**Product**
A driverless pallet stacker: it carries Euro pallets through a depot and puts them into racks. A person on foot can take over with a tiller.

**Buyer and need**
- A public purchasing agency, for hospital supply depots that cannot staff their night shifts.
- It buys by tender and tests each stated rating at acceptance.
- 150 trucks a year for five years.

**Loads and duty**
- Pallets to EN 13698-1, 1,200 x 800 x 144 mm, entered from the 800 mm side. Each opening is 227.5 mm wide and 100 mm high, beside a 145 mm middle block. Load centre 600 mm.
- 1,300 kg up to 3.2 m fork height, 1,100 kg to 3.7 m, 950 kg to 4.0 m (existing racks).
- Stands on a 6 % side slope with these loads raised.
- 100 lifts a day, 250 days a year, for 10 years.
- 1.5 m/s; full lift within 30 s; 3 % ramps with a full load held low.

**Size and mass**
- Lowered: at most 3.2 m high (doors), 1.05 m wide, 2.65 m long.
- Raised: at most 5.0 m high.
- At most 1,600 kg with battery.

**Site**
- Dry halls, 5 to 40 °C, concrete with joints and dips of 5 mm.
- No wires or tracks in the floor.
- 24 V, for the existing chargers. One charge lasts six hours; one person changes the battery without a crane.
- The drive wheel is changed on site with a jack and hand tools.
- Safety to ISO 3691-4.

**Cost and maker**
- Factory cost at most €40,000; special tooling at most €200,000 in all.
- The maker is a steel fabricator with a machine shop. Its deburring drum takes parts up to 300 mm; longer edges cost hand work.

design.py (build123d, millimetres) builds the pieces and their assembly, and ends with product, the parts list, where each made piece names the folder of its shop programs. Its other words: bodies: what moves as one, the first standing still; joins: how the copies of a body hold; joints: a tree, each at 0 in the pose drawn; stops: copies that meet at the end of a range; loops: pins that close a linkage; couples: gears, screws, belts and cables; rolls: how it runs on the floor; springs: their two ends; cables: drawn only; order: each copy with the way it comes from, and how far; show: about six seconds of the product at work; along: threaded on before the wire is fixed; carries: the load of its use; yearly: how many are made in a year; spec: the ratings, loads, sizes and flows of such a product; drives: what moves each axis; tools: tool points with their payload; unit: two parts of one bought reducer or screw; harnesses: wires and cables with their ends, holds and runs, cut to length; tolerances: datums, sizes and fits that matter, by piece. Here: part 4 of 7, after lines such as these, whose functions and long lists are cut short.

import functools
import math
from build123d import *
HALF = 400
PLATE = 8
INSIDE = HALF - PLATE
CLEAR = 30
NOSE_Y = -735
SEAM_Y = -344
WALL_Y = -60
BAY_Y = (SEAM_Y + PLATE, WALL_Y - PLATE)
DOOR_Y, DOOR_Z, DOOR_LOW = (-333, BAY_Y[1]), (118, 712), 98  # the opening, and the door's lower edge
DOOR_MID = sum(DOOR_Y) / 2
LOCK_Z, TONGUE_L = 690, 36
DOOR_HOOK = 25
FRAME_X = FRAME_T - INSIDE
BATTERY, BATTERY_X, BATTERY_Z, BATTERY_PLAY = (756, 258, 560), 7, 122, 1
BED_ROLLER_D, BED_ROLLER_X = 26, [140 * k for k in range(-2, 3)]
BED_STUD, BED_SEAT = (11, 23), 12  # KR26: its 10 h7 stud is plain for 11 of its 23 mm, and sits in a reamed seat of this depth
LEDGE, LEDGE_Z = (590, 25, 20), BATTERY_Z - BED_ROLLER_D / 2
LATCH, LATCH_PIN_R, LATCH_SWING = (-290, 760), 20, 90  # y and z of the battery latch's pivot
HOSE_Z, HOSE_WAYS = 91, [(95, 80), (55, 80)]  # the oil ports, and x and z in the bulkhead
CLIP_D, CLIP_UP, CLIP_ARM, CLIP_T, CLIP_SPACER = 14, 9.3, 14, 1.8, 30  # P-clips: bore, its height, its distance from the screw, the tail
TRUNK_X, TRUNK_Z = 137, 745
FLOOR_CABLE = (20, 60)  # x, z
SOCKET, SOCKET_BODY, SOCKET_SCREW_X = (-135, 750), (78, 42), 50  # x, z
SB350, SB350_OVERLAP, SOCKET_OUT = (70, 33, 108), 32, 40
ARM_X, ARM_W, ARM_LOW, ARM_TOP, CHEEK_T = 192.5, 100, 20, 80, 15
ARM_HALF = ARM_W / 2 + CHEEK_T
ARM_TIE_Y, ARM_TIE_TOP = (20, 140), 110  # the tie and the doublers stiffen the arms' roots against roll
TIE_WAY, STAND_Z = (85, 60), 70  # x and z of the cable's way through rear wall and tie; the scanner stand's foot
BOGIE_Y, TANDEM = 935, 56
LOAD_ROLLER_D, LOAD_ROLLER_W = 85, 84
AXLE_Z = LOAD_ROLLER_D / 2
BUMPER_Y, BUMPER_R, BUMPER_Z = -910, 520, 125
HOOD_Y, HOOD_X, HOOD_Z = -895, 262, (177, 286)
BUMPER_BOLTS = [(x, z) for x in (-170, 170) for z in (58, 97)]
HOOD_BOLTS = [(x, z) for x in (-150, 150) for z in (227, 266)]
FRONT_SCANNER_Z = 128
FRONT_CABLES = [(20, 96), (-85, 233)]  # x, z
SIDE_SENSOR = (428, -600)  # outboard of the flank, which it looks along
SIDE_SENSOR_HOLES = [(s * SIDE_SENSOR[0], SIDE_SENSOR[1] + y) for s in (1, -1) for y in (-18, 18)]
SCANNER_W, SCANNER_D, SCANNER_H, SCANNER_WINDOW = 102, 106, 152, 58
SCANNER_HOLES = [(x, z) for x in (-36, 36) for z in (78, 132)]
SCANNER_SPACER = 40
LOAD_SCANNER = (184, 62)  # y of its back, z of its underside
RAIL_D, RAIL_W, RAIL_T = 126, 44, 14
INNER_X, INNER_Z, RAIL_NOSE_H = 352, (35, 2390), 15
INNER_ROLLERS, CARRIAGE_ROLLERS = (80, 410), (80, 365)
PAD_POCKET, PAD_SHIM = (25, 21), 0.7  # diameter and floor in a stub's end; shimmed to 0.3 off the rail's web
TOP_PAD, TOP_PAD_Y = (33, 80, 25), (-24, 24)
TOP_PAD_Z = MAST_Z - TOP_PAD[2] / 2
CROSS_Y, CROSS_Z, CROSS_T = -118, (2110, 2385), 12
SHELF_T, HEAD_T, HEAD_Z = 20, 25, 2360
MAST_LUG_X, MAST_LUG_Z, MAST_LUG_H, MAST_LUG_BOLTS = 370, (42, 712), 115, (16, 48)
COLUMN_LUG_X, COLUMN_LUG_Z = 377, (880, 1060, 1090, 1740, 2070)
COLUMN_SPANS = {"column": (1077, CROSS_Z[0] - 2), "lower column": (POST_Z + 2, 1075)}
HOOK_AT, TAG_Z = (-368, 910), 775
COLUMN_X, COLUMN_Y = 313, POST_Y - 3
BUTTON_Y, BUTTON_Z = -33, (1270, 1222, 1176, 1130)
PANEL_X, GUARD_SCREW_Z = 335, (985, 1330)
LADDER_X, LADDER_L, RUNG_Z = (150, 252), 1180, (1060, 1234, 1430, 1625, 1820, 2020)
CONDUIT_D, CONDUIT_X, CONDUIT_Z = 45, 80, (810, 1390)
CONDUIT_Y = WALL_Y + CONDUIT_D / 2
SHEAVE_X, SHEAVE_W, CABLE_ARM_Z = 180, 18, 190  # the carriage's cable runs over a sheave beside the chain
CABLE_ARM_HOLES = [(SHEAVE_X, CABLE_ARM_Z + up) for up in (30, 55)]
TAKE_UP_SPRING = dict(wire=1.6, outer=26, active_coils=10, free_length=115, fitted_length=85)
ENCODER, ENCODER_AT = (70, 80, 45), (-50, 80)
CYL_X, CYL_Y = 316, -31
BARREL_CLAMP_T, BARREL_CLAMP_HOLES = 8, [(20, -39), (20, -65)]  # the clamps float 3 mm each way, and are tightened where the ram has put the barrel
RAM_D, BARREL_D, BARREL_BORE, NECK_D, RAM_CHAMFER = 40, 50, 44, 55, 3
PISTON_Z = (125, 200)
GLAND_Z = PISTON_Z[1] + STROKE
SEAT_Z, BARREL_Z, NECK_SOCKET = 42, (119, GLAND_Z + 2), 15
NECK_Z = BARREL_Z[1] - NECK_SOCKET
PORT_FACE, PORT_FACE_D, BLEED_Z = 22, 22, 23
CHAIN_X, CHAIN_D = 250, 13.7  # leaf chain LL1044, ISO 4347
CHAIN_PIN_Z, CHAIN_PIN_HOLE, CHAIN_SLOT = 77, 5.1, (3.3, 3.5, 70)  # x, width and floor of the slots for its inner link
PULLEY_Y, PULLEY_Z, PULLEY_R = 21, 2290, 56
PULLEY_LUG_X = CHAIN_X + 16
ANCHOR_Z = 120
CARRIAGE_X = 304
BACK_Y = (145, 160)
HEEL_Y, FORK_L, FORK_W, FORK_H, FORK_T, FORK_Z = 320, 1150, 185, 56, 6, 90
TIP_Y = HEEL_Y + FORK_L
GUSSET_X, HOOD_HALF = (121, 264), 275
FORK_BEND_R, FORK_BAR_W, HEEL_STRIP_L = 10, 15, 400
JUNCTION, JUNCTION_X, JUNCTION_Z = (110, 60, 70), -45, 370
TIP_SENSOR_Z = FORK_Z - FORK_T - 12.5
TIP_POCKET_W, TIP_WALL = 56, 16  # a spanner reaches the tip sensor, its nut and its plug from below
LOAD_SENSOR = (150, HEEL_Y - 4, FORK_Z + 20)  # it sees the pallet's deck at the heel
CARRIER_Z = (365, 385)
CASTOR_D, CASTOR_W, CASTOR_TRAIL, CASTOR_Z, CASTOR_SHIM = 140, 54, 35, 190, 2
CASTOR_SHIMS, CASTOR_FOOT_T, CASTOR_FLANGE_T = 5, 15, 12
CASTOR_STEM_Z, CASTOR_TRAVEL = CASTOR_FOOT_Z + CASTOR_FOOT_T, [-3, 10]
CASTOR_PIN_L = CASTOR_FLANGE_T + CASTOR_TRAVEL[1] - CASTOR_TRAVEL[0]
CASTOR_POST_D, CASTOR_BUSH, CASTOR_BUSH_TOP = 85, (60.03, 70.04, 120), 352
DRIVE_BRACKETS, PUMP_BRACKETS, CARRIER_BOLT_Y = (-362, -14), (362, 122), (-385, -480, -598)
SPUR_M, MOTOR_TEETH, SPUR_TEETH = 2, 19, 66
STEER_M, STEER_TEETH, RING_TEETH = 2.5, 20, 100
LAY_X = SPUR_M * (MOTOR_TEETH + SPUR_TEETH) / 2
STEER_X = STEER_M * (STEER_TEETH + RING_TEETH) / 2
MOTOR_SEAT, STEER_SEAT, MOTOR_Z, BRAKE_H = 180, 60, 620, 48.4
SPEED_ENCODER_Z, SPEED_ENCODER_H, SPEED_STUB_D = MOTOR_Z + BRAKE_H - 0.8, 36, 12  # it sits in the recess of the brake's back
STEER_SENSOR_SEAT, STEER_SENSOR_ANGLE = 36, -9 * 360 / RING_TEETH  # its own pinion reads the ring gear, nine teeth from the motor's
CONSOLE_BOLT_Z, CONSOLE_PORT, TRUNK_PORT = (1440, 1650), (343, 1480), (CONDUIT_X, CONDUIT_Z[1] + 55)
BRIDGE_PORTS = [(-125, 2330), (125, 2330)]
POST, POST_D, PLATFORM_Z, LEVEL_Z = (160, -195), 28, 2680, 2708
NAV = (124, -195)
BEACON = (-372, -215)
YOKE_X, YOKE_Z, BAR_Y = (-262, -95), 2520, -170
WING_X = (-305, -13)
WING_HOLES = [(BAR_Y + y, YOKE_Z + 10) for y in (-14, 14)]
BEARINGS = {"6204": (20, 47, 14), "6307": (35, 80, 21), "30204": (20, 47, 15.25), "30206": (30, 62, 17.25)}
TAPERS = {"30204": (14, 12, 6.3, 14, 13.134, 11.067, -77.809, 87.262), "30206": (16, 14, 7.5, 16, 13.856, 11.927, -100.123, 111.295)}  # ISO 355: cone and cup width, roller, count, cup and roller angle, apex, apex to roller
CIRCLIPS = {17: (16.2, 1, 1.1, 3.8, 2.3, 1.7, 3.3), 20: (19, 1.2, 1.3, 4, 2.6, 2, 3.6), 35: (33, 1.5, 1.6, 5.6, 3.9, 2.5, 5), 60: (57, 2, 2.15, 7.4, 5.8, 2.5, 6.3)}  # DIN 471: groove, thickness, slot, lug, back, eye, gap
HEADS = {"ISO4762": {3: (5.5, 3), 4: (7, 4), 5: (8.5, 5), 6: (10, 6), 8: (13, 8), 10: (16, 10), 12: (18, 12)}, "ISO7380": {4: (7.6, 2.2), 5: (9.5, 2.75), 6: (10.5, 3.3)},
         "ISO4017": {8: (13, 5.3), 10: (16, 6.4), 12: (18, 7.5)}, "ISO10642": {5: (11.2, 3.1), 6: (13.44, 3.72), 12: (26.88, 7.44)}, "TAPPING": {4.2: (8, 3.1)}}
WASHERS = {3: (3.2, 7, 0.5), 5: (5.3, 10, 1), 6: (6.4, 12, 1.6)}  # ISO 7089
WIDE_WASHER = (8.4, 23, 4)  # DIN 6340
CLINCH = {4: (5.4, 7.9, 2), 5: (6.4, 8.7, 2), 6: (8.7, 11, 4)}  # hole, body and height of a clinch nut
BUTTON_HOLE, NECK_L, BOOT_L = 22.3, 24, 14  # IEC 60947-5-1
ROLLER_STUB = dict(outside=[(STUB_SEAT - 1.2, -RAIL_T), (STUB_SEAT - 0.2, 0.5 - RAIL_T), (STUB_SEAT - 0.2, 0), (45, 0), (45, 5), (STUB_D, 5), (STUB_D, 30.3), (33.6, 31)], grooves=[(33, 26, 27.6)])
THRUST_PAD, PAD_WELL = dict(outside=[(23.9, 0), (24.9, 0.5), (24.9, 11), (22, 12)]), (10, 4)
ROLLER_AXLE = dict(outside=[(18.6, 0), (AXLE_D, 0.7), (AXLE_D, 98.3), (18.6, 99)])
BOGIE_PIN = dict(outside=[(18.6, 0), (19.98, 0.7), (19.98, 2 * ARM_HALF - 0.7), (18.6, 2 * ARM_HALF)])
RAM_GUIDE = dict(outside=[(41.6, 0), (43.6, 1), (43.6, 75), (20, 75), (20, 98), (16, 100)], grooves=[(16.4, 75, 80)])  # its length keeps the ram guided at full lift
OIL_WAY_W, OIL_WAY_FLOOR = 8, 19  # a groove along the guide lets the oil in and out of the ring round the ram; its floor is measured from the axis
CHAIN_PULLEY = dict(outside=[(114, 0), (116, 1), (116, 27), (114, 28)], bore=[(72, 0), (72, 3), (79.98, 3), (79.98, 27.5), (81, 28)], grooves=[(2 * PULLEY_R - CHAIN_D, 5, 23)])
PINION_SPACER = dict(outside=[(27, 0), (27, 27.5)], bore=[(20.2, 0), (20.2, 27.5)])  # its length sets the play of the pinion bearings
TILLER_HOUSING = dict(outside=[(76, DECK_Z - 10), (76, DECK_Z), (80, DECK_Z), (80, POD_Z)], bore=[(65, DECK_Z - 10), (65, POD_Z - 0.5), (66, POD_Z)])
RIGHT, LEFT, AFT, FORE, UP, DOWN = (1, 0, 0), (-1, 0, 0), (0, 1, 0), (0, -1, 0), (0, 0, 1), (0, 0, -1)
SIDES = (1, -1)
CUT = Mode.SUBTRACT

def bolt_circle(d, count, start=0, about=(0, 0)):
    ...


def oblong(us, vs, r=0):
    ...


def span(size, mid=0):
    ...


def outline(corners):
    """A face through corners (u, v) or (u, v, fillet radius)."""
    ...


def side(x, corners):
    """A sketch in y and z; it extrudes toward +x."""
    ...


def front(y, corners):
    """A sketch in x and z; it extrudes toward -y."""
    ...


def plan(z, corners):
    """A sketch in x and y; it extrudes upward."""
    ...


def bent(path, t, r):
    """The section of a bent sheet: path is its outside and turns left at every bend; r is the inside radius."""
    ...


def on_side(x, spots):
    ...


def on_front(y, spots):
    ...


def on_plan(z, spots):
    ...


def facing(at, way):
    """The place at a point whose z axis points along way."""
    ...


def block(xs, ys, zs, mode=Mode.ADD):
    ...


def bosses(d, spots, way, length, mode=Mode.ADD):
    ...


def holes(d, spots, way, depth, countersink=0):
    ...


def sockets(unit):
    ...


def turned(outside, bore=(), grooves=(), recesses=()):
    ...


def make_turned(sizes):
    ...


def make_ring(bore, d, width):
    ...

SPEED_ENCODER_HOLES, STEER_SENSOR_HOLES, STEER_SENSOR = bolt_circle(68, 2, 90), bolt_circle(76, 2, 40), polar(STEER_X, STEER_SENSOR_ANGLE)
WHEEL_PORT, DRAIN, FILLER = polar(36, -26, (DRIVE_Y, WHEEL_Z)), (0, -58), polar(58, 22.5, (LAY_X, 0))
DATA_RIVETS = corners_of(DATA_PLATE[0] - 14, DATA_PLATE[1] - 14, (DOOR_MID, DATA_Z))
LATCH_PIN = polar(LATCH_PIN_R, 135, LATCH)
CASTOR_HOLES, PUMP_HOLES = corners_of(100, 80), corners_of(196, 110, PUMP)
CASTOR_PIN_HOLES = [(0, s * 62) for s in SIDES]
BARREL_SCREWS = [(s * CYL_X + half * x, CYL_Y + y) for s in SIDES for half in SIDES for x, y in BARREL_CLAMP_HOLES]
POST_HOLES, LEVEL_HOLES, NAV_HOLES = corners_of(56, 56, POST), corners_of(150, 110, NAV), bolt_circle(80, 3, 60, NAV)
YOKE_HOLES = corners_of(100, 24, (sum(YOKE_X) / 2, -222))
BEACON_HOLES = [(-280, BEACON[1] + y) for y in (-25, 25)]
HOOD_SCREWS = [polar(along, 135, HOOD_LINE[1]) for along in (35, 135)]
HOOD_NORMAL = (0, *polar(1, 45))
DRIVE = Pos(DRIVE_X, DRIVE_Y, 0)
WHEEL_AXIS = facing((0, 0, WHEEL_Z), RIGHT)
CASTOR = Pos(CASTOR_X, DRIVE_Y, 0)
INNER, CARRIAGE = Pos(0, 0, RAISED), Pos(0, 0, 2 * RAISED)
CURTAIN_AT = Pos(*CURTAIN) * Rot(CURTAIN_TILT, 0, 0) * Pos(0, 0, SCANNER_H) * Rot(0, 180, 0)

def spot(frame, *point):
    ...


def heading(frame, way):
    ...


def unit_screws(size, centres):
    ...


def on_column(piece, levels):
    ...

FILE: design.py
def make_laser_post():
    return make_ring(POST_D - 6, POST_D, PLATFORM_Z - CROSS_Z[1] - 6)


def make_laser_platform():
    with BuildPart() as platform:
        extrude(plan(PLATFORM_Z, oblong(span(178, NAV[0]), span(138, NAV[1]), 14)), 6)
        holes(9, on_plan(PLATFORM_Z, LEVEL_HOLES), UP, 6)
        holes(22, [(*POST, PLATFORM_Z)], UP, 6)
    return platform.part


def make_levelling_plate():
    with BuildPart() as plate:
        extrude(plan(LEVEL_Z, oblong(span(178, NAV[0]), span(138, NAV[1]), 14)), 6)
        holes(9, on_plan(LEVEL_Z, LEVEL_HOLES), UP, 6)
        holes(6.6, on_plan(LEVEL_Z, NAV_HOLES), UP, 6)
        holes(22, [(*POST, LEVEL_Z)], UP, 6)
    return plate.part


def make_navigation_laser():
    with BuildPart() as laser:
        turned([(124, 0), (124, 22, 4), (108, 40), (88, 92, 20), (92, 112), (96, 112), (106, 158, 4)])
        holes(6, [(x - NAV[0], y - NAV[1], 0) for x, y in NAV_HOLES], UP, 13)
        sockets("Navigation laser")
    return laser.part


def make_beacon_bracket():
    with BuildPart() as bracket:
        extrude(plan(CROSS_Z[1], [(BEACON[0] - 45, BEACON[1] - 42, 35), (YOKE_X[0] - 4, BEACON[1] - 42, 4), (YOKE_X[0] - 4, BEACON[1] + 42, 4), (BEACON[0] - 45, BEACON[1] + 42, 35)]), 4)
        holes(6.6, on_plan(CROSS_Z[1], BEACON_HOLES), UP, 4)
        holes(BUTTON_HOLE, [(*BEACON, CROSS_Z[1])], UP, 4)
    return bracket.part


def make_curtain_yoke():
    z = CROSS_Z[1]
    low, high = spot(CURTAIN_AT, 0, 4, SCANNER_H + 20), spot(CURTAIN_AT, 0, 4, -20)
    with BuildPart() as yoke:
        extrude(front(-136, bent([(YOKE_X[0], YOKE_Z), (YOKE_X[0], z), (YOKE_X[1], z), (YOKE_X[1], YOKE_Z)], 4, 5)), 240)
        extrude(side(0, [(low[1], z), low[1:], high[1:], (-450, high[2]), (-450, z)]), -HALF, mode=CUT)
        holes(6.6, on_plan(z, YOKE_HOLES), UP, 4)
    return yoke.part


def make_curtain_plate():
    with BuildPart() as plate:
        extrude(front(4, oblong(span(YOKE_X[1] - YOKE_X[0] + 8), (SCANNER_WINDOW + 6, SCANNER_H - 6), 4)), 4)
        holes(6.6, on_front(0, SCANNER_HOLES), AFT, 4)
    return plate.part

def make_wing_bar():
    with BuildPart() as bar:
        block(WING_X, span(50, BAR_Y), (YOKE_Z, YOKE_Z + 20))
        for x, way in zip(WING_X, (RIGHT, LEFT)):
            holes(6, on_side(x, WING_HOLES), way, 15)
    return bar.part


def make_left_wing():
    x = WING_X[0]
    with BuildPart() as wing:
        extrude(front(-125, bent([(x, 2508), (x, 2585), (x - 55, 2585), (x - 55, 2548)], 3, 4)), 455)
        holes(6.6, on_side(x, WING_HOLES), LEFT, 3)
    return wing.part


def make_right_wing():
    with BuildPart() as wing:
        extrude(side(WING_X[1], [(-115, 2508, 8), (-115, 2610, 8), (-480, 2610, 8), (-480, 2500, 8), (-290, 2480, 60)]), 4)
        holes(6.6, on_side(WING_X[1], WING_HOLES), RIGHT, 4)
    return wing.part


# ---------------------------------------------------------------- plain round pieces

def make_roller_stub():
    d, floor = PAD_POCKET
    with BuildPart() as stub:
        turned(**ROLLER_STUB)
        holes(d, [(0, 0, floor)], UP, 12)
        holes(5, [(0, 0, floor)], DOWN, 10)
    return stub.part


def make_roller_axle():
    return make_turned(ROLLER_AXLE)


def make_bogie_pin():
    return make_turned(BOGIE_PIN)


def make_ram_guide():
    with BuildPart() as guide:
        turned(**RAM_GUIDE)
        block((OIL_WAY_FLOOR, BARREL_BORE / 2), span(OIL_WAY_W), (0, PISTON_Z[1] - PISTON_Z[0]), CUT)
    return guide.part


def make_chain_pulley():
    return make_turned(CHAIN_PULLEY)


def make_pinion_spacer():
    return make_turned(PINION_SPACER)


def make_tiller_housing():
    return make_turned(TILLER_HOUSING)


def make_end_washer():
    return make_ring(11, 39, 4)


# ---------------------------------------------------------------- standard parts

def make_screw(name):
    standard, size = name.split()
    d, length = map(float, size.lstrip("M").split("x"))
    head, high = HEADS[standard][d]
    with BuildPart() as screw:
        shank = [(d - 1.2, -length), (d, 0.6 - length)]
        if standard == "ISO4017":
            turned([*shank, (d, 0)])
            extrude(plan(0, bolt_circle(head / math.cos(math.pi / 6), 6)), high)
        elif standard == "ISO10642":
            turned([*shank, (d, -high), (head, 0)])
            extrude(plan(0, bolt_circle(0.77 * d, 6)), -0.4 * d, mode=CUT)
        else:
            crown = [(head, high, 0.1 * d)] if standard == "ISO4762" else [(head, 0.15 * high), (0.72 * head, high, 0.3 * d)]
            turned([*shank, (d, 0), (head, 0), *crown])
            extrude(plan(high, bolt_circle(0.77 * d, 6)), -0.55 * high, mode=CUT)
    return screw.part


def make_set_screw(d, length):
    with BuildPart() as screw:
        turned([(0.8 * d, -length), (d, 0.1 * d - length), (d, 0)])
        extrude(plan(0, bolt_circle(0.577 * d, 6)), -0.4 * d, mode=CUT)
    return screw.part


def make_clinch_nut(d):
    hole, body, high = CLINCH[d]
    return make_turned(dict(outside=[(hole, -0.9), (hole, 0), (body, 0), (body, high)], bore=[(d, -0.9), (d, high)]))


def make_grommet(hole, wall):
    lip, low, bore = hole + 5, -wall - 2.5, hole - 6
    return make_turned(dict(outside=[(lip, low, 1.5), (lip, -wall), (hole, -wall), (hole, 0), (lip, 0), (lip, 2.5, 1.5)], bore=[(bore, low, 2), (bore, 2.5, 2)]))


def make_blind_grommet(hole, wall):
    return make_turned(dict(outside=[(hole - 1, -wall - 3), (hole + 2, -wall), (hole, -wall), (hole, 0), (hole + 3, 0), (hole + 3, 2, 1.5)], bore=[(hole - 6, -wall - 3), (hole - 6, -1)]))


def make_end_bush(hole):
    return make_turned(dict(outside=[(hole - 1, -10), (hole + 0.4, -8), (hole + 0.4, 0), (hole + 5, 0), (hole + 5, 2, 1)], bore=[(hole - 3, -10), (hole - 3, 2, 1.5)]))


def make_nut(d, flats, height):
    with BuildPart() as nut:
        extrude(plan(0, bolt_circle(flats / math.cos(math.pi / 6), 6)), height)
        holes(d, [(0, 0, 0)], UP, height)
    return nut.part


def make_dowel(d, length):
    return make_turned(dict(outside=[(d - 0.8, 0), (d + 0.01, 0.8), (d + 0.01, length - 0.8), (d - 0.8, length)]))


def make_split_pin():
    with BuildPart() as pin:
        bosses(1.35, [(0, 0, -3.2)], UP, 7)
        for s in SIDES:
            extrude(side(-0.5, [(0, -2.8), (s * 4.6, -5.4), (s * 4.3, -6), (0, -3.6)]), 1)  # its legs, opened
        bosses(2.8, [(-0.7, 0, 4.4)], RIGHT, 1.4)
        holes(1.2, [(-0.7, 0, 4.6)], RIGHT, 1.4)
    return pin.part


def make_rivet():
    return make_turned(dict(outside=[(5.25, -5.8, 1.6), (5.25, -4), (3, -4), (3, 0), (5.25, 0), (5.25, 1.8, 1.6)]))


def make_shoulder_screw(length):
    with BuildPart() as screw:
        turned([(6.8, -length - 11), (8, -length - 10.4), (8, -length), (9.97, -length), (9.97, 0), (16, 0), (16, 7, 0.8)])
        extrude(plan(7, bolt_circle(5.8, 6)), -4, mode=CUT)
    return screw.part


def make_p_clip():
    """Its screw stands at the origin, and the line runs along y."""
    with BuildPart() as clip:
        extrude(plan(0, [(-6, -6, 5), (CLIP_ARM, -6), (CLIP_ARM, 6), (-6, 6, 5)]), CLIP_T)
        bosses(2 * CLIP_UP - 0.4, [(CLIP_ARM, -7, CLIP_UP)], AFT, 14)
        holes(CLIP_D, [(CLIP_ARM, -7, CLIP_UP)], AFT, 14)
        holes(5.3, [(0, 0, 0)], UP, CLIP_T)
    return clip.part


def make_circlip(shaft):
    groove, t, _, lug, back, eye, gap = CIRCLIPS[shaft]
    inner, across = groove / 2, gap / 2 + eye
    with BuildPart() as clip:
        with BuildSketch() as flat:
            with Locations((0, 0.2 * back)):
                Circle(inner + 0.8 * back)
            with Locations(*[(s * across, -0.6 * inner) for s in SIDES]):
                Rectangle(2 * eye, inner + lug, align=(Align.CENTER, Align.MAX))
            Circle(inner + lug, mode=Mode.INTERSECT)
            Circle(inner, mode=CUT)
            Rectangle(gap, inner + 2 * lug, align=(Align.CENTER, Align.MAX), mode=CUT)
            fillet(flat.vertices(), 0.15 * back)
            with Locations(*[(s * across, -math.sqrt((inner + lug - eye) ** 2 - across ** 2)) for s in SIDES]):
                Circle(eye / 2, mode=CUT)
        extrude(amount=t)
    return clip.part


def make_tie_mount():
    with BuildPart() as mount:
        block(span(19), span(19), (0, 2))
        block(span(10), span(8), (2, 5))
        block(span(5), span(8), (2, 3.6), CUT)
    return mount.part


def make_o_ring(bore, cord):
    with BuildPart() as ring:
        Torus((bore + cord) / 2, cord / 2)
    return ring.part


def make_rod_seal():
    lips = [(0.5, 0.55), (0.3, 1), (0.12, 1), (-0.08, 0.82), (0.05, 0.4), (0.02, 0.06), (0.07, 0), (0.93, 0), (0.98, 0.06), (0.95, 0.4), (1.08, 0.82), (0.88, 1), (0.7, 1)]
    with BuildPart() as seal:
        revolve(Plane.XZ * outline([(RAM_D / 2 + 4 * u, 6.3 * v) for u, v in lips]), Axis.Z)
    return seal.part


def make_bearing_cup(number):
    _, width, _, _, angle, _, apex, _ = TAPERS[number]
    d, race = BEARINGS[number][1], lambda z: 0.08 + 2 * (z - apex) * math.tan(math.radians(angle))
    return make_turned(dict(outside=[(d, 0, 1), (d, width)], bore=[(race(0), 0), (race(width), width)]))


def make_bearing_cone(number):
    (bore, d, high), (width, _, roller, count, angle, lean, apex, reach) = BEARINGS[number], TAPERS[number]
    taper, long = math.radians(angle - lean), 0.68 * width
    z0, z1 = high - 0.87 * width, high - 0.19 * width
    d0, d1 = (0.1 + 2 * (z - apex) * math.tan(math.radians(lean) - taper) for z in (z0, z1))
    cage, flare = (bore + d) / 4 + 0.2 * roller, 0.41 * width * math.tan(math.radians(lean))
    with BuildPart() as cone:
        with Locations((0, 0, (z0 + z1) / 2)):
            Cone(cage - flare, cage + flare, 0.82 * width)
            Cone(cage - flare - 0.12 * roller, cage + flare - 0.12 * roller, 0.82 * width, mode=CUT)
        with Locations(*[Rot(0, 0, 360 * k / count) * Pos(0, 0, apex) * Rot(0, lean, 0) * Pos(0, 0, reach) for k in range(count)]):
            Cone((reach - long / 2) * math.tan(taper), (reach + long / 2) * math.tan(taper), long)
        turned([(d0 + 0.24 * roller, high - width), (d0 + 0.24 * roller, z0), (d0, z0), (d1, z1), (d1 + 0.7 * roller, z1), (d1 + 0.7 * roller, high)], [(bore, high - width), (bore, high, 1)])
    return cone.part


def make_bearing_inner(number):
    bore, d, width = BEARINGS[number]
    return make_ring(bore, bore + 0.32 * (d - bore), width)


def make_bearing_outer(number):
    bore, d, width = BEARINGS[number]
    return make_turned(dict(outside=[(d, 0), (d, width)], bore=[(d - 0.3 * (d - bore), 0), (d - 0.3 * (d - bore), 0.3), (bore + 0.32 * (d - bore) + 0.1, 0.3), (bore + 0.32 * (d - bore) + 0.1, width - 0.3),
                                                                (d - 0.3 * (d - bore), width - 0.3), (d - 0.3 * (d - bore), width)]))


# ---------------------------------------------------------------- parts list: what each piece is, and where its copies go

PIECES, PLACES, BODIES, FASTENINGS, FITTING_JOINS = {}, {}, {"chassis": []}, {}, []
HERE = Location()
S355, S235, DC01, C45, CASE_STEEL = "structural steel S355", "mild steel S235", "steel DC01", "steel C45", "case-hardening steel 16MnCr5"
GREY, MAST_GREY, ORANGE, DARK, ZINC, BRIGHT = "#4b4d54 paint", "#38383b paint", "#f28c00 paint", "#28292c plastic", "zinc steel", "ground steel"


def listed(name, entry, places, body):
    PIECES[name] = entry
    places = [places] if isinstance(places, Location) else places
    names = [f"{name}-{len(PLACES.get(name, [])) + k + 1}" for k in range(len(places))]
    PLACES.setdefault(name, []).extend(places)
    bodies = [body] if isinstance(body, str) else body
    for k, copy in enumerate(names):
        BODIES.setdefault(bodies[k * len(bodies) // len(names)], []).append(copy)
    return names


def made(name, material, finish, places=HERE, body="chassis", **more):
    return listed(name, {"folder": name.lower().replace(" ", "_"), "material": material, "finish": finish, **more}, places, body)


def bought(name, what, material, finish, grams, places=HERE, body="chassis", **more):
    return listed(name, {"bought": what, "material": material, "finish": finish, "grams": grams, **more}, places, body)


def threads(d, pitch, spots, way, depth, male=False):
    return [{"male": male, "d": d, "pitch": pitch, "from": p, "to": tuple(Vector(p) + Vector(way) * depth)} for p in spots]


def fitting(joint, name, entry, spots, way, travel, body="chassis", frame=HERE):
    """Small parts that go in together at the spots, from way."""
    names = listed(name, entry, [frame * facing(p, way) for p in spots], body)
    FASTENINGS.setdefault(joint, []).append({"put": names, "from": heading(frame, way), "travel": travel})
    return names


def screws(joint, size, spots, way, body="chassis", frame=HERE, washer=0):
    """The screws of one joint: their heads, or washers of that size, bear at the spots and point along way. Threads in metal get a medium thread locker."""
    kind = {"ISO4762": "Cap screw", "ISO7380": "Button screw", "ISO4017": "Hexagon bolt", "ISO10642": "Countersunk screw", "ISO4026": "Set screw", "TAPPING": "Tapping screw"}[size.split()[0]]
    travel = float(size.split("x")[1]) + 2
    if washer:
        fitting(joint, f"Washer M{washer}", {"bought": f"ISO7089 M{washer}"}, spots, way, travel, body, frame)
        spots = [Vector(p) + Vector(way) * WASHERS[washer][2] for p in spots]
    fitting(joint, f"{kind} {size.split()[1]}", {"bought": size}, spots, way, travel, body, frame)


def clinch_nuts(host, d, spots, way, body="chassis", frame=HERE):
    FITTING_JOINS.extend([nut, host, "press"] for nut in fitting(host, f"Clinch nut M{d}", {"bought": f"CLINCH M{d}"}, spots, way, 5, body, frame))


def grommets(host, hole, wall, spots, way):
    """Rubber in the holes that cables pass; without a wall, a bush in the end of a tube."""
    name, what = (f"Grommet {hole}x{wall}", f"cable grommet for hole {hole}, wall {wall}") if wall else (f"End bush {hole}", f"tube end grommet for bore {hole}")
    names = fitting(host, name, {"bought": what, "material": "rubber EPDM", "finish": "black rubber", "grams": round(hole / 6)}, spots, way, 18)
    FITTING_JOINS.extend([copy, host, "press"] for copy in names if not wall)


def oil_plugs(joint, spots, way, body="chassis", frame=HERE):
    entry = {"bought": "taper screw plug DIN 906 M10 x 1", "material": "steel", "finish": ZINC, "grams": 4, "threads": threads(10, 1, [(0, 0, 0)], DOWN, 8, True)}
    fitting(joint, "Oil plug", entry, spots, way, 10, body, frame)


def p_clip(stage, at, normal, toward, spacer=0):
    """A clip screwed to a face, with its loop toward that side; gives the hold in it."""
    frame = Plane(at, x_dir=toward, z_dir=normal).location
    if spacer:
        fitting(stage, "Clip spacer", {"bought": f"spacer sleeve 12 x 5.3 x {spacer}", "material": "steel", "finish": ZINC, "grams": 21}, [(0, 0, 0)], UP, 5, frame=frame)
    clip = fitting(stage, "P-clip", {"bought": "rubber-lined steel hose clip, bore 14, band 12, for M5", "material": "steel", "finish": "black rubber", "grams": 9}, [(0, 0, 0)], UP, 5, frame=frame * Pos(0, 0, spacer))
    screws(stage, f"ISO4762 M5x{spacer + 10}", [(0, 0, spacer + CLIP_T)], UP, frame=frame, washer=5)
    return {"by": clip[0], "at": spot(frame, CLIP_ARM, 0, spacer + CLIP_UP), "along": heading(frame, AFT)}


def barrel_sensor(name, what, frame, behind, body="chassis"):
    """An M12 sensor whose front is at the frame's origin; its lock nut starts so far behind."""
    bought(name, what, "brass", "black plastic", 30, frame, body, threads=threads(12, 1, [(0, 0, -1)], DOWN, 44, True))
    listed("Sensor nut", {"bought": "ISO4035 M12x1"}, frame * Pos(0, 0, -behind - 6), body)


def hardened_dowels(d, length, places, body):
    """Dowels are pressed into reamed holes with a retaining compound."""
    bought(f"Dowel {d}x{length}", f"hardened dowel pin {d} m6 x {length}, steel, ISO 8734", "bearing steel", BRIGHT, round(d * d * length / 162), places, body)


def bearings(name, number, places, inner_body, outer_body):
    what = "%s %s, %s x %s x %s" % ("taper roller bearing" if len(number) == 5 else "sealed ball bearing", number, *BEARINGS[number])
    inner, outer = {"6204": (44, 66), "6307": (185, 275), "30204": (80, 40), "30206": (154, 76)}[number]
    bought(f"{name} inner ring", what, "bearing steel", BRIGHT, inner, places, inner_body)
    bought(f"{name} outer ring", what, "bearing steel", BRIGHT, outer, places, outer_body)


def circlips(shaft, places, body):
    groove, t, slot = CIRCLIPS[shaft][:3]
    bought(f"Circlip {shaft}", f"shaft circlip DIN 471 {shaft} x {t}, groove {groove} x {slot}", "spring steel", "blackened spring steel", round(shaft ** 2 / 290, 1), places, body, flexible=True)


def panel_device(name, what, finish, grams, spots, wall=0):
    """spots: (point, way) of each copy; with a wall, a ring nut holds it from behind."""
    names = bought(name, what, "PC", finish, grams, [facing(*s) for s in spots], threads=threads(22, 1.5, [(0, 0, 0)], DOWN, NECK_L, True))
    for copy, (at, way) in zip(names, spots):
        FASTENINGS.setdefault(name, []).append({"put": [copy], "from": way, "travel": NECK_L + 4})
        if wall:
            nut = bought("Panel nut", "panel nut M22 x 1.5", "PA6", "black plastic", 3, facing(at, way) * Pos(0, 0, -wall - 5), threads=threads(22, 1.5, [(0, 0, 0)], UP, 5))
            FASTENINGS[name].append({"put": nut, "from": tuple(-Vector(way)), "travel": NECK_L + BOOT_L})


def pair(x, y=0, z=0, frame=HERE):
    return [frame * Pos(s * x, y, z) for s in SIDES]


def outward(x, y, z, frame=HERE, way=1):
    return [frame * facing((s * x, y, z), (s * way, 0, 0)) for s in SIDES]


# Chassis and battery
made("Right flank", S355, GREY, Pos(INSIDE, 0, 0))
made("Left flank", S355, GREY, Pos(-HALF, 0, 0))
made("Door frame", S355, GREY)
made("Skirt", S355, GREY)
made("Flank strip", S355, GREY, pair(HALF - PLATE / 2))
made("Bulkhead", S355, GREY)
made("Rear wall", S355, GREY)
grommets("Skirt-1", 30, PLATE, on_front(NOSE_Y, FRONT_CABLES), FORE)
fitting("Skirt-1", "Port plug", {"bought": "blind grommet for hole 32, wall 8", "material": "rubber EPDM", "finish": "black rubber", "grams": 6}, [(-HALF, *WHEEL_PORT)], LEFT, 14)
grommets("Bulkhead-1", 30, PLATE, on_front(BAY_Y[0], [*HOSE_WAYS, FLOOR_CABLE]), AFT)
grommets("Bulkhead-1", 40, PLATE, [(TRUNK_X, BAY_Y[0], TRUNK_Z)], AFT)
grommets("Rear wall-1", 30, PLATE, on_front(BAY_Y[1], [TIE_WAY]), FORE)
grommets("Rear wall-1", 40, PLATE, [(CONDUIT_X, BAY_Y[1], TRUNK_Z)], FORE)
LEDGES = [Pos(0, BAY_Y[0], LEDGE_Z), Pos(0, BAY_Y[1], LEDGE_Z) * Rot(0, 0, 180)]
BED = [ledge * facing((x, LEDGE[1], 0), AFT) for ledge in LEDGES for x in BED_ROLLER_X]  # the battery rolls out through the door on to a trolley
BED_BODIES, FOLLOWER = [f"bed roller {k + 1}" for k in range(len(BED))], "sealed cam follower needle bearing KR26, static 6 kN"
made("Battery ledge", S355, GREY, LEDGES)
bought("Bed roller stud", FOLLOWER, "bearing steel", BRIGHT, 30, BED, threads=threads(10, 1, [(0, 0, -BED_STUD[0])], DOWN, BED_STUD[1] - BED_STUD[0], True))
bought("Bed roller", FOLLOWER, "bearing steel", BRIGHT, 30, BED, BED_BODIES)
made("Battery stop", S355, GREY, [Pos(0, 0, BATTERY_Z + up) for up in (60, 480)])
LATCH_AT = facing((FRAME_X, *LATCH), RIGHT)
made("Battery latch", S355, ZINC, Pos(FRAME_X, *LATCH), "battery latch")
listed("Latch washer", {"bought": "DIN137 M10"}, LATCH_AT * Pos(0, 0, PLATE), "chassis")
bought("Latch shim", "shim ring 10 x 20 x 1.5", "spring steel", BRIGHT, 3, LATCH_AT * Pos(0, 0, PLATE + 0.5))
bought("Latch screw", "shoulder screw ISO 7379 10 x 10, M8", "steel", "blackened steel", 19, LATCH_AT * Pos(0, 0, 10), threads=threads(8, 1.25, [(0, 0, -10)], DOWN, 11, True))
hardened_dowels(6, 20, facing((-INSIDE, *LATCH_PIN), RIGHT), "chassis")
for label, xs in zip(("Outer bracket", "Inner bracket"), zip(DRIVE_BRACKETS, PUMP_BRACKETS)):
    made(label, S355, GREY, [Pos(x, 0, 0) for x in xs])
made("Cylinder seat", S355, GREY, [Pos(CYL_X, 0, 0), Pos(-CYL_X, 0, CLEAR + SEAT_Z) * Rot(0, 180, 0)])
made("Arm bar", S355, GREY, pair(ARM_X))
made("Arm cheek", S355, GREY, [p for arm in pair(ARM_X) for p in pair((ARM_W + CHEEK_T) / 2, frame=arm)])
made("Arm nose", S355, GREY, pair(ARM_X))
made("Arm tie", S355, GREY)
made("Arm doubler", S355, GREY, pair(ARM_X - CHEEK_T))
made("Scanner stand", S355, GREY)
bought("Battery", "lead-acid traction battery 24 V 375 Ah, 12 cells 5 PzB 375 in a steel tray", "steel", "#26272a paint", 290000, Pos(BATTERY_X, DOOR_MID, BATTERY_Z), "battery")
PLUG_AT = (SOCKET[0], SEAM_Y - SOCKET_OUT + 2 * SB350[2] - SB350_OVERLAP, SOCKET[1])
bought("Battery socket", "SB350 battery socket 350 A, panel mount", "PC", "red plastic", 420, facing((SOCKET[0], SEAM_Y, SOCKET[1]), FORE))
bought("Battery plug", "SB350 battery plug 350 A, contacts for 70 mm2", "PC", "red plastic", 330, facing(PLUG_AT, AFT))
screws("socket", "ISO4762 M6x12", [(SOCKET[0] + s * SOCKET_SCREW_X, SEAM_Y - 4, SOCKET[1]) for s in SIDES], FORE)
made("Battery door", DC01, ORANGE)
made("Door hook", S235, ORANGE, Pos(DOOR_HOOK - HALF, DOOR_MID, DOOR_Z[0] + 3) * Rot(0, 180, 0))
made("Door lug", S235, ORANGE, [Pos(-HALF, DOOR_MID + s * 70, DOOR_Z[1] - 1) for s in SIDES] + [Pos(-HALF, y + s, z) * Rot(90 * s, 0, 0) for y, s in zip(DOOR_Y, SIDES) for z in (200, 640)])
made("Data plate", "aluminium 5052-H32", "aluminium")
listed("Rivet 3x4", {"bought": "RIVET 3x4"}, [facing(p, LEFT) for p in on_side(-HALF - 4, DATA_RIVETS)], "chassis")
LOCK = Plane((-HALF - 3, DOOR_MID, LOCK_Z), x_dir=FORE, z_dir=LEFT).location
bought("Door lock", "quarter-turn latch, 22 mm", "zinc", "black paint", 45, LOCK, threads=threads(6, 1, [(0, 0, -14.5)], UP, 12) + threads(22, 1.5, [(0, 0, 0)], DOWN, 11, True))
bought("Lock nut", "flat nut M22 x 1.5", "steel", ZINC, 10, LOCK * Pos(0, 0, -8), threads=threads(22, 1.5, [(0, 0, 0)], UP, 5))
made("Lock tongue", S355, ZINC, LOCK)
screws("tongue", "ISO4762 M6x12", [(0, 0, -15)], DOWN, frame=LOCK, washer=6)

# Load rollers
BOGIES = pair(ARM_X, BOGIE_Y, AXLE_Z)
BOGIE_BODIES = ["right bogie", "left bogie"]
AXLES = [bogie * facing((0, s * TANDEM, 0), RIGHT) for bogie in BOGIES for s in SIDES]
ROLLER_BODIES = [f"load roller {k + 1}" for k in range(4)]
made("Bogie pin", C45, ZINC, [bogie * facing((-ARM_HALF, 0, 0), RIGHT) for bogie in BOGIES])
for bogie, label in zip(BOGIES, BOGIE_BODIES):
    screws(label, "ISO4026 M6x20", [(s * (ARM_W + CHEEK_T) / 2, 0, 29.99) for s in SIDES], UP, frame=bogie)
made("Bogie plate", S355, ZINC, [p for bogie in BOGIES for p in pair(46.5, frame=bogie)], BOGIE_BODIES)
made("Roller axle", C45, BRIGHT, [axle * Pos(0, 0, -49.5) for axle in AXLES], BOGIE_BODIES)
bought("Roller shim", "shim ring DIN 988 20 x 28 x 1.5", "spring steel", BRIGHT, 4, [axle * Pos(0, 0, z) for axle in AXLES for z in (42, -43.5)], BOGIE_BODIES)
bought("Load roller", "load roller 85 x 84, polyurethane on steel, seats 47, 700 kg", "steel", "#8a6a52 plastic", 1500, [axle * Pos(0, 0, -LOAD_ROLLER_W / 2) for axle in AXLES], ROLLER_BODIES)
bearings("Roller bearing", "6204", [axle * Pos(0, 0, z) for axle in AXLES for z in (28, -42)], BOGIE_BODIES, ROLLER_BODIES)

# Bumper and personnel scanners
FIN_Z = (CLEAR + BUMPER_Z) / 2
made("Bumper sole", S355, GREY)
made("Bumper deck", S355, GREY)
made("Bumper band", S235, GREY)
made("Guard fin", S355, GREY, [Pos(0, 0, FIN_Z), Pos(0, 0, FIN_Z) * Rot(0, 180, 0)])
made("Guard post", S235, GREY, [Pos(s * x, y, z) for z in (CLEAR + PLATE, FIN_Z + PLATE / 2) for s in SIDES for x, y in ((412, -540), (398, -718))])
made("Bumper block", S355, GREY, pair(BUMPER_BOLTS[2][0], 0, CLEAR + PLATE) + pair(HOOD_BOLTS[2][0], 0, HOOD_Z[1] - (BUMPER_Z - CLEAR - 2 * PLATE)))
made("Scanner hood", S235, GREY)
made("Hood roof", S235, GREY)
SCANNERS = [Pos(0, NOSE_Y - SCANNER_SPACER, FRONT_SCANNER_Z), Pos(0, *LOAD_SCANNER) * Rot(0, 0, 180), CURTAIN_AT]
for label, colour, frames in (("Scanner", "#f2c200", SCANNERS[:2]), ("Curtain scanner", "#202124", SCANNERS[2:])):
    bought(label, "safety laser scanner 24 V 8 W, 270 degrees", "aluminium", f"{colour} paint", 1000, frames, threads=threads(6, 1, on_front(0, SCANNER_HOLES), FORE, 12))
bought("Scanner window", "safety laser scanner 24 V 8 W, 270 degrees", "PC", "black plastic", 200, SCANNERS)
bought("Scanner spacer", "spacer sleeve 12 x 7 x 40", "steel", ZINC, 23, [facing((x, NOSE_Y, FRONT_SCANNER_Z + z), FORE) for x, z in SCANNER_HOLES])
bought("Side sensor", "side protection laser sensor 24 V 2 W, 270 degrees, two outputs", "ABS", "black plastic", 120, [Pos(s * SIDE_SENSOR[0], SIDE_SENSOR[1], BUMPER_Z - PLATE) for s in SIDES], threads=threads(5, 0.8, [(0, -18, 0), (0, 18, 0)], DOWN, 12))
screws("side sensors", "ISO7380 M5x16", on_plan(BUMPER_Z, SIDE_SENSOR_HOLES), UP)
screws("bumper", "ISO4017 M12x25", on_front(NOSE_Y + PLATE, BUMPER_BOLTS), AFT)
screws("hood", "ISO4017 M12x25", on_front(NOSE_Y + PLATE, HOOD_BOLTS), AFT)
screws("front scanner", "ISO4762 M6x55", on_front(SCANNER_SPACER + PLATE, SCANNER_HOLES), AFT, frame=SCANNERS[0])
screws("load scanner", "ISO4762 M6x16", on_front(6, SCANNER_HOLES), AFT, frame=SCANNERS[1])
screws("curtain scanner", "ISO4762 M6x12", on_front(4, SCANNER_HOLES), AFT, frame=SCANNERS[2])

# Outer mast
RAILS = lambda x, frame=HERE: [frame * Pos(s * x, RAIL_D / 2, 0) * Rot(0, 0, 90 * s) for s in SIDES]
made("Outer rail", S355, MAST_GREY, RAILS(HALF))
made("Top pad", "PA6", "black plastic", [frame * Pos(0, RAIL_T + 0.5, TOP_PAD_Z) for frame in RAILS(HALF)])
bought("Top pad shim", "shim ring DIN 988 6 x 12 x 0.5", "spring steel", BRIGHT, 0.3, [frame * facing((x, RAIL_T, TOP_PAD_Z), AFT) for frame in RAILS(HALF) for x in TOP_PAD_Y])
for rail_at in RAILS(HALF):
    screws("top pads", "ISO10642 M6x30", [(x, 0, TOP_PAD_Z) for x in TOP_PAD_Y], FORE, frame=rail_at)
made("Mast cheek", S355, MAST_GREY, pair(HALF - CROSS_T / 2))
made("Mast crossmember", S355, MAST_GREY)
made("Mast shelf", S355, MAST_GREY)
made("Mast tie", S355, MAST_GREY)
made("Mast lug", S355, MAST_GREY, [p for z in MAST_LUG_Z for p in pair(MAST_LUG_X, 0, z)])
made("Column lug", S235, MAST_GREY, [p for z in COLUMN_LUG_Z for p in pair(COLUMN_LUG_X, 0, z)])
made("Ladder stile", S235, MAST_GREY, [Pos(x, WALL_Y + 10, CROSS_Z[0] - LADDER_L - drop) for x, drop in zip(LADDER_X, (0, 50))])
made("Ladder rung", S235, MAST_GREY, [Pos(0, 0, z) for z in RUNG_Z])
made("Conduit", S235, MAST_GREY, Pos(CONDUIT_X, CONDUIT_Y, CONDUIT_Z[0]))
for level, way in zip(CONDUIT_Z, (DOWN, UP)):
    grommets("Conduit-1", CONDUIT_D - 6, 0, [(CONDUIT_X, CONDUIT_Y, level)], way)
grommets("Mast crossmember-1", 40, CROSS_T, on_front(CROSS_Y - CROSS_T, BRIDGE_PORTS), FORE)
screws("mast", "ISO4762 M12x30", [(s * MAST_LUG_X, BAY_Y[1], z + up) for s in SIDES for z in MAST_LUG_Z for up in MAST_LUG_BOLTS], FORE)
for hand, s in zip(("Right", "Left"), SIDES):
    for cover in COLUMN_SPANS:
        made(f"{hand} {cover}", DC01, MAST_GREY)
        clinch_nuts(f"{hand} {cover}-1", 6, [(s * PANEL_X, COLUMN_Y + 3, z) for z in on_column(cover, GUARD_SCREW_Z + CONSOLE_BOLT_Z)], AFT)
clinch_nuts("Left lower column-1", 6, on_front(COLUMN_Y + 3, [HOOK_AT]), AFT)
bought("Column hook", "hook with an M6 stud", "PA6", "black plastic", 20, Pos(HOOK_AT[0], COLUMN_Y, HOOK_AT[1]), threads=threads(6, 1, [(0, 0, 0)], AFT, 10, True))
bought("Mast tag", "passive on-metal RFID tag 40 x 25 x 16", "ABS", "#3f8fd8 plastic", 15, facing((20 - HALF, RAIL_D, TAG_Z), AFT))
screws("columns", "ISO7380 M6x12", [(s * COLUMN_LUG_X, COLUMN_Y, z) for s in SIDES for z in COLUMN_LUG_Z], FORE)
made("Mast guard", "PC", "clear")
made("Notice plate", "ABS", "#b9ab8a plastic")
screws("guard", "ISO7380 M6x12", [(s * PANEL_X, COLUMN_Y - 4, z) for s in SIDES for z in GUARD_SCREW_Z], FORE, washer=6)
bought("Button station", "contact box for four 22 mm operators, 2 NC + 3 NO, 24 V", "PA6", "black plastic", 260, [Pos(s * (HALF - 21), BUTTON_Y, 0) * Rot(0, 0, 90 - 90 * s) for s in SIDES],
       threads=threads(22, 1.5, [(18, 0, z) for z in BUTTON_Z], LEFT, NECK_L))
ON_COLUMNS = lambda z: [((s * HALF, BUTTON_Y, z), (s, 0, 0)) for s in SIDES]
panel_device("Column stop", "emergency stop operator 22 mm, 40 mm head, twist release", "red plastic", 30, ON_COLUMNS(BUTTON_Z[0]))
for label, colour, level in zip(("Reset", "Pause", "Start"), ("blue", "yellow", "white"), BUTTON_Z[1:]):
    panel_device(f"{label} button", f"push button operator 22 mm, {colour}", f"{colour} plastic", 18, ON_COLUMNS(level))

# Lift cylinders
CYLINDERS = lambda z, frame=HERE: pair(CYL_X, CYL_Y, z, frame)
made("Cylinder foot", S355, MAST_GREY, CYLINDERS(SEAT_Z))
made("Cylinder barrel", S355, MAST_GREY, CYLINDERS(BARREL_Z[0]))
made("Cylinder neck", S355, MAST_GREY, CYLINDERS(NECK_Z), threads=threads(48, 1.5, [(0, 0, 48)], DOWN, 15))
made("Cylinder gland", "ductile iron", "blackened steel", CYLINDERS(GLAND_Z), threads=threads(48, 1.5, [(0, 0, 21)], UP, 12, True))
listed("Gland seal", {"bought": "ORING 46x2"}, CYLINDERS(GLAND_Z + 40), "chassis")
bought("Rod seal", "hydraulic rod seal 40 x 48 x 6.3, polyurethane u-cup, 400 bar", "TPU", "blue", 4, [p * Rot(180, 0, 0) for p in CYLINDERS(GLAND_Z + 61)])
bought("Wiper", "rod wiper 40 x 48 x 5, NBR in a steel case", "rubber NBR", "black rubber", 6, CYLINDERS(GLAND_Z + 65))
bought("Burst valve", "hose-burst valve M16 x 1.5, 20 l/min", "steel", ZINC, 60, [facing((s * CYL_X, CYL_Y - PORT_FACE, HOSE_Z), FORE) for s in SIDES], threads=threads(16, 1.5, [(0, 0, 0)], DOWN, 10, True))
for k, neck in enumerate(CYLINDERS(NECK_Z)):
    oil_plugs(f"bleed {k + 1}", [(0, -NECK_D / 2 - 3, BLEED_Z)], FORE, frame=neck)
made("Ram", C45, "chrome", CYLINDERS(0, INNER), "inner mast", threads=threads(20, 2.5, [(0, 0, PISTON_Z[1])], UP, 30))
made("Ram guide", "ductile iron", "grey steel", CYLINDERS(PISTON_Z[0], INNER), "inner mast", threads=threads(20, 2.5, [(0, 0, 80)], UP, 20, True))
screws("rams", "ISO4762 M12x45", [(s * CYL_X, CYL_Y, HEAD_Z + HEAD_T) for s in SIDES], UP, "inner mast", INNER)
made("Barrel clamp", S355, ZINC, [p * Rot(0, a, 0) for p in CYLINDERS(CROSS_Z[0] + SHELF_T + BARREL_CLAMP_T / 2) for a in (0, 180)])
fitting("barrel clamps", "Wide washer M8", {"bought": "hardened clamping washer DIN 6340 8.4 x 23 x 4", "material": "steel", "finish": ZINC, "grams": 11}, on_plan(CROSS_Z[0] + SHELF_T + BARREL_CLAMP_T, BARREL_SCREWS), UP, 10)
screws("barrel clamps", "ISO4762 M8x25", on_plan(CROSS_Z[0] + SHELF_T + BARREL_CLAMP_T + WIDE_WASHER[2], BARREL_SCREWS), UP)

# Inner mast, rollers and chain pulleys
made("Inner rail", S355, MAST_GREY, RAILS(INNER_X, INNER), "inner mast")
made("Rail nose", S355, MAST_GREY, RAILS(INNER_X, INNER * Pos(0, 0, INNER_Z[1])), "inner mast")
made("Inner head", S355, MAST_GREY, INNER, "inner mast")
made("Head gusset", S355, MAST_GREY, pair(INNER_X - 5, frame=INNER), "inner mast")
made("Inner tie", S355, MAST_GREY, INNER, "inner mast")
made("Pulley lug", S355, MAST_GREY, pair(PULLEY_LUG_X + 7.5, frame=INNER), "inner mast")
ROLLERS = [p for x, levels, frame in ((INNER_X, INNER_ROLLERS, INNER), (CARRIAGE_X, CARRIAGE_ROLLERS, CARRIAGE)) for z in levels for p in outward(x, RAIL_D / 2, z, frame)]
PULLEYS = outward(PULLEY_LUG_X, PULLEY_Y, PULLEY_Z, INNER, -1)
PULLEY_BODIES = ["right pulley", "left pulley"]
STUB_BODIES = ["inner mast", "inner mast", "carriage", "carriage", "inner mast"]
made("Roller stub", S355, BRIGHT, ROLLERS + PULLEYS, STUB_BODIES)
circlips(35, [p * Pos(0, 0, 26) for p in ROLLERS + PULLEYS], STUB_BODIES)
bought("Mast roller hub", "sealed mast roller bearing 35 x 97.6 x 28, static 60 kN", "bearing steel", BRIGHT, 270, ROLLERS, ["inner mast", "carriage"])
bought("Mast roller", "sealed mast roller bearing 35 x 97.6 x 28, static 60 kN", "bearing steel", BRIGHT, 1000, ROLLERS, [f"mast roller {k + 1}" for k in range(8)])
bought("Pad shim", "shim ring DIN 988 17 x 24, picked to 0.7", "spring steel", BRIGHT, 1, [p * Pos(0, 0, PAD_POCKET[1]) for p in ROLLERS], ["inner mast", "carriage"])
made("Thrust pad", "phosphor bronze", "bronze", [p * Pos(0, 0, PAD_POCKET[1] + PAD_SHIM) for p in ROLLERS], ["inner mast", "carriage"])
for k, stub in enumerate(ROLLERS):
    screws(f"thrust pad {k + 1}", "ISO4762 M5x12", [(0, 0, PAD_POCKET[1] + PAD_SHIM + PAD_WELL[1])], UP, STUB_BODIES[k // 2], stub)
bearings("Pulley bearing", "6307", [p * Pos(0, 0, 5) for p in PULLEYS], "inner mast", PULLEY_BODIES)
made("Chain pulley", "alloy steel 42CrMo4", "blackened steel", [p * Pos(0, 0, 2) for p in PULLEYS], PULLEY_BODIES)
SHEAVE = INNER * facing((SHEAVE_X + SHEAVE_W / 2, PULLEY_Y, PULLEY_Z), LEFT)
made("Sheave lug", S355, MAST_GREY, INNER * Pos(SHEAVE_X + SHEAVE_W / 2 + 0.5, 0, 0), "inner mast")

made("Cable sheave", "PA6", "black plastic", SHEAVE, "cable sheave")
bought("Sheave bush", "flanged steel sleeve 10 x 16 x 22", "steel", BRIGHT, 25, SHEAVE * Pos(0, 0, SHEAVE_W + 0.5), "inner mast")
screws("sheave", "ISO4762 M10x35", [(0, 0, SHEAVE_W + 3.5)], UP, "inner mast", SHEAVE)
GLANDS = [Pos(SHEAVE_X, PULLEY_Y - PULLEY_R, CROSS_Z[0] + SHELF_T), CARRIAGE * Pos(SHEAVE_X, PULLEY_Y + PULLEY_R, CABLE_ARM_Z + 6)]
bought("Cable gland", "brass cable gland M16 x 1.5, 4.5 to 10 mm", "brass", "nickel", 25, GLANDS, ["cable tensioner", "carriage"], threads=threads(16, 1.5, [(0, 0, 0)], DOWN, 8, True))
TENSIONER = Pos(SHEAVE_X, PULLEY_Y - PULLEY_R, CROSS_Z[0] - TAKE_UP_SPRING["fitted_length"])
made("Tension sleeve", "aluminium 6061-T6", "aluminium", TENSIONER, "cable tensioner")
made("Tension spring", "spring steel", ZINC, TENSIONER, "cable tensioner")
ANCHORS = pair(CHAIN_X, PULLEY_Y - PULLEY_R, CROSS_Z[0]) + pair(CHAIN_X, PULLEY_Y + PULLEY_R, ANCHOR_Z, CARRIAGE)
made("Chain anchor", "alloy steel 42CrMo4", "blackened steel", ANCHORS, ["chassis", "carriage"])
CHAIN_PINS = [p * facing((13, 0, CHAIN_PIN_Z), RIGHT) for p in ANCHORS]
bought("Chain pin", "hardened connecting pin for leaf chain LL1044, ISO 4347, 44 kN", "alloy steel 42CrMo4", BRIGHT, 6, CHAIN_PINS, ["chassis", "carriage"])
bought("Split pin", "split pin ISO 1234 1.6 x 12", "steel", ZINC, 0.2, [p * facing((0, 0, -27.5), AFT) * Rot(0, 0, 90) for p in CHAIN_PINS], ["chassis", "carriage"])
listed("Nut M16", {"bought": "ISO4032 M16"}, [p * Pos(0, 0, z) for p in ANCHORS for z in (SHELF_T, -14.8)], ["chassis", "carriage"])

# Carriage and forks
FORKS = pair(ARM_X, frame=CARRIAGE)
made("Carriage back", S355, MAST_GREY, CARRIAGE, "carriage")
made("Carriage side", S355, MAST_GREY, pair(CARRIAGE_X - 10, frame=CARRIAGE), "carriage")
made("Anchor lug", S355, MAST_GREY, pair(CHAIN_X, frame=CARRIAGE), "carriage")
made("Carriage stop", S355, MAST_GREY, pair(CARRIAGE_X - 27.5, frame=CARRIAGE), "carriage")
made("Sensor lug", S235, MAST_GREY, CARRIAGE, "carriage")
made("Fork", S355, MAST_GREY, FORKS, "carriage")
made("Fork bar", S355, MAST_GREY, [p for fork in FORKS for p in pair(FORK_W / 2 - FORK_T - FORK_BAR_W / 2, frame=fork)], "carriage")
made("Heel strip", S355, MAST_GREY, [p for fork in FORKS for p in pair(FORK_W / 2 - FORK_T - (FORK_BAR_W + FORK_BEND_R) / 2, frame=fork)], "carriage")
made("Fork tip", S355, MAST_GREY, FORKS, "carriage")
made("Fork gusset", S355, MAST_GREY, [p for x in GUSSET_X for p in pair(x, frame=CARRIAGE)], "carriage")
made("Cable arm", S235, MAST_GREY, CARRIAGE * Pos(SHEAVE_X, 0, 0), "carriage")
screws("cable arm", "ISO4762 M6x16", on_front(BACK_Y[0] - 6, CABLE_ARM_HOLES), FORE, "carriage", CARRIAGE)
made("Carriage hood", DC01, GREY, CARRIAGE, "carriage")
made("Hood side", DC01, GREY, pair(HOOD_HALF + 1, frame=CARRIAGE), "carriage")
screws("carriage hood", "ISO7380 M5x12", [p for s in SIDES for p in on_side(s * GUSSET_X[1], HOOD_SCREWS)], HOOD_NORMAL, "carriage", CARRIAGE)
for fork_at in FORKS:
    barrel_sensor("Tip sensor", "photoelectric sensor M12 x 1 with M12 plug, 24 V 0.5 W", fork_at * facing((0, TIP_Y - 1, TIP_SENSOR_Z), AFT), TIP_WALL - 1, "carriage")
barrel_sensor("Load sensor", "photoelectric sensor M12 x 1, 24 V 0.5 W, range 30 mm", CARRIAGE * facing(LOAD_SENSOR, AFT), 20, "carriage")
bought("Junction box", "sensor junction box 24 V, three inputs", "PA6", "black plastic", 250, CARRIAGE * facing((JUNCTION_X, BACK_Y[0], JUNCTION_Z), FORE), "carriage")
screws("junction", "ISO4762 M5x12", on_front(BACK_Y[0] - 4, unit_screws(JUNCTION, [(JUNCTION_X, JUNCTION_Z)])), FORE, "carriage", CARRIAGE)
bought("Height encoder", "draw-wire encoder 5 m, CANopen, 24 V 1 W", "aluminium", "black anodised aluminium", 700, Pos(*ENCODER_AT, ARM_TIE_TOP))
screws("encoder", "ISO4762 M5x10", on_plan(ARM_TIE_TOP + 4, unit_screws(ENCODER, [ENCODER_AT])), UP)

# Drive unit
WHEEL = DRIVE * WHEEL_AXIS
BRAKE_AT = DRIVE * Pos(0, 0, MOTOR_Z) * Rot(0, 0, 120)
LAY = DRIVE * Pos(LAY_X, 0, 0) * Rot(0, 0, 180 / SPUR_TEETH)
STEER = DRIVE * Pos(STEER_X, 0, 0) * Rot(0, 0, 180 / STEER_TEETH)
STEER_PINIONS, STEER_PINION_BODIES = [STEER, DRIVE * Rot(0, 0, STEER_SENSOR_ANGLE) * DRIVE.inverse() * STEER], ["steering pinion", "sensor pinion"]
STEER_SENSOR_AT, SPEED_ENCODER_AT = DRIVE * Pos(*STEER_SENSOR, 0), DRIVE * Pos(0, 0, SPEED_ENCODER_Z)
SPEED_ENCODER = "hollow-shaft safety encoder 58 mm, bore 12, sine and cosine, PL d, 24 V 1 W"
STEERING_SENSOR = "absolute multi-turn safety encoder 58 mm on a bearing block, CANopen Safety, PL d, 24 V 2 W"
BEVEL_SET, SLEWING = "matched spiral bevel reducer set 7:41, lapped", "four-point slewing bearing 130 x 260 x 33, sealed"
TRACTION, STEERING = "AC traction motor 24 V 2800 W 2550 rpm with two-channel encoder", "steering gear motor 24 V 300 W, planetary 48:1, multi-turn absolute SSI encoder"
BRAKE, SUPPORT = "spring-applied brake 16 N m, 24 V, bore 20, 128 x 48.4", "swivel castor, top plate 130 x 110, 140 x 54 polyurethane, 600 kg"
made("Drive carrier", S355, GREY)
made("Pump carrier", S355, GREY)
screws("carrier", "ISO4762 M10x40", [(x, y, CARRIER_Z[1]) for x in DRIVE_BRACKETS + PUMP_BRACKETS for y in CARRIER_BOLT_Y], UP)
made("Castor post", S355, GREY, CASTOR)
made("Castor flange", S355, GREY, CASTOR)
bought("Castor bush", "oiled sintered bronze bush 60 x 70 x 120", "bronze", "bronze", 900, CASTOR * Pos(0, 0, CASTOR_BUSH_TOP - CASTOR_BUSH[2]))
made("Castor stem", S355, ZINC, CASTOR, "castor strut")
made("Castor foot", S355, ZINC, CASTOR, "castor strut")
made("Castor spring", "spring steel", "blackened spring steel", CASTOR * Pos(0, 0, CASTOR_STEM_Z), "castor strut")
bought("Castor stop screw", f"shoulder screw ISO 7379 10 x {CASTOR_PIN_L}, M8", "steel", "blackened steel", 28, [CASTOR * Pos(x, y, CASTOR_STEM_Z + CASTOR_PIN_L) for x, y in CASTOR_PIN_HOLES], "castor strut",
       threads=threads(8, 1.25, [(0, 0, -CASTOR_PIN_L)], DOWN, 11, True))
made("Castor shim", DC01, ZINC, [CASTOR * Pos(0, 0, k * CASTOR_SHIM) for k in range(CASTOR_SHIMS)], "castor strut")
bought("Castor plate", SUPPORT, "steel", ZINC, 1500, CASTOR, "castor strut")
bought("Castor fork", SUPPORT, "steel", ZINC, 1700, CASTOR, "castor fork")
bought("Castor wheel", SUPPORT, "cast iron", "#8a6a52 plastic", 2300, CASTOR * facing((0, CASTOR_TRAIL, CASTOR_D / 2), RIGHT), "castor wheel")
screws("castor", "ISO4762 M10x30", on_plan(CASTOR_Z - 8, CASTOR_HOLES), DOWN, "castor strut", CASTOR)
bought("Slewing outer ring", SLEWING, "bearing steel", BRIGHT, 4700, DRIVE)
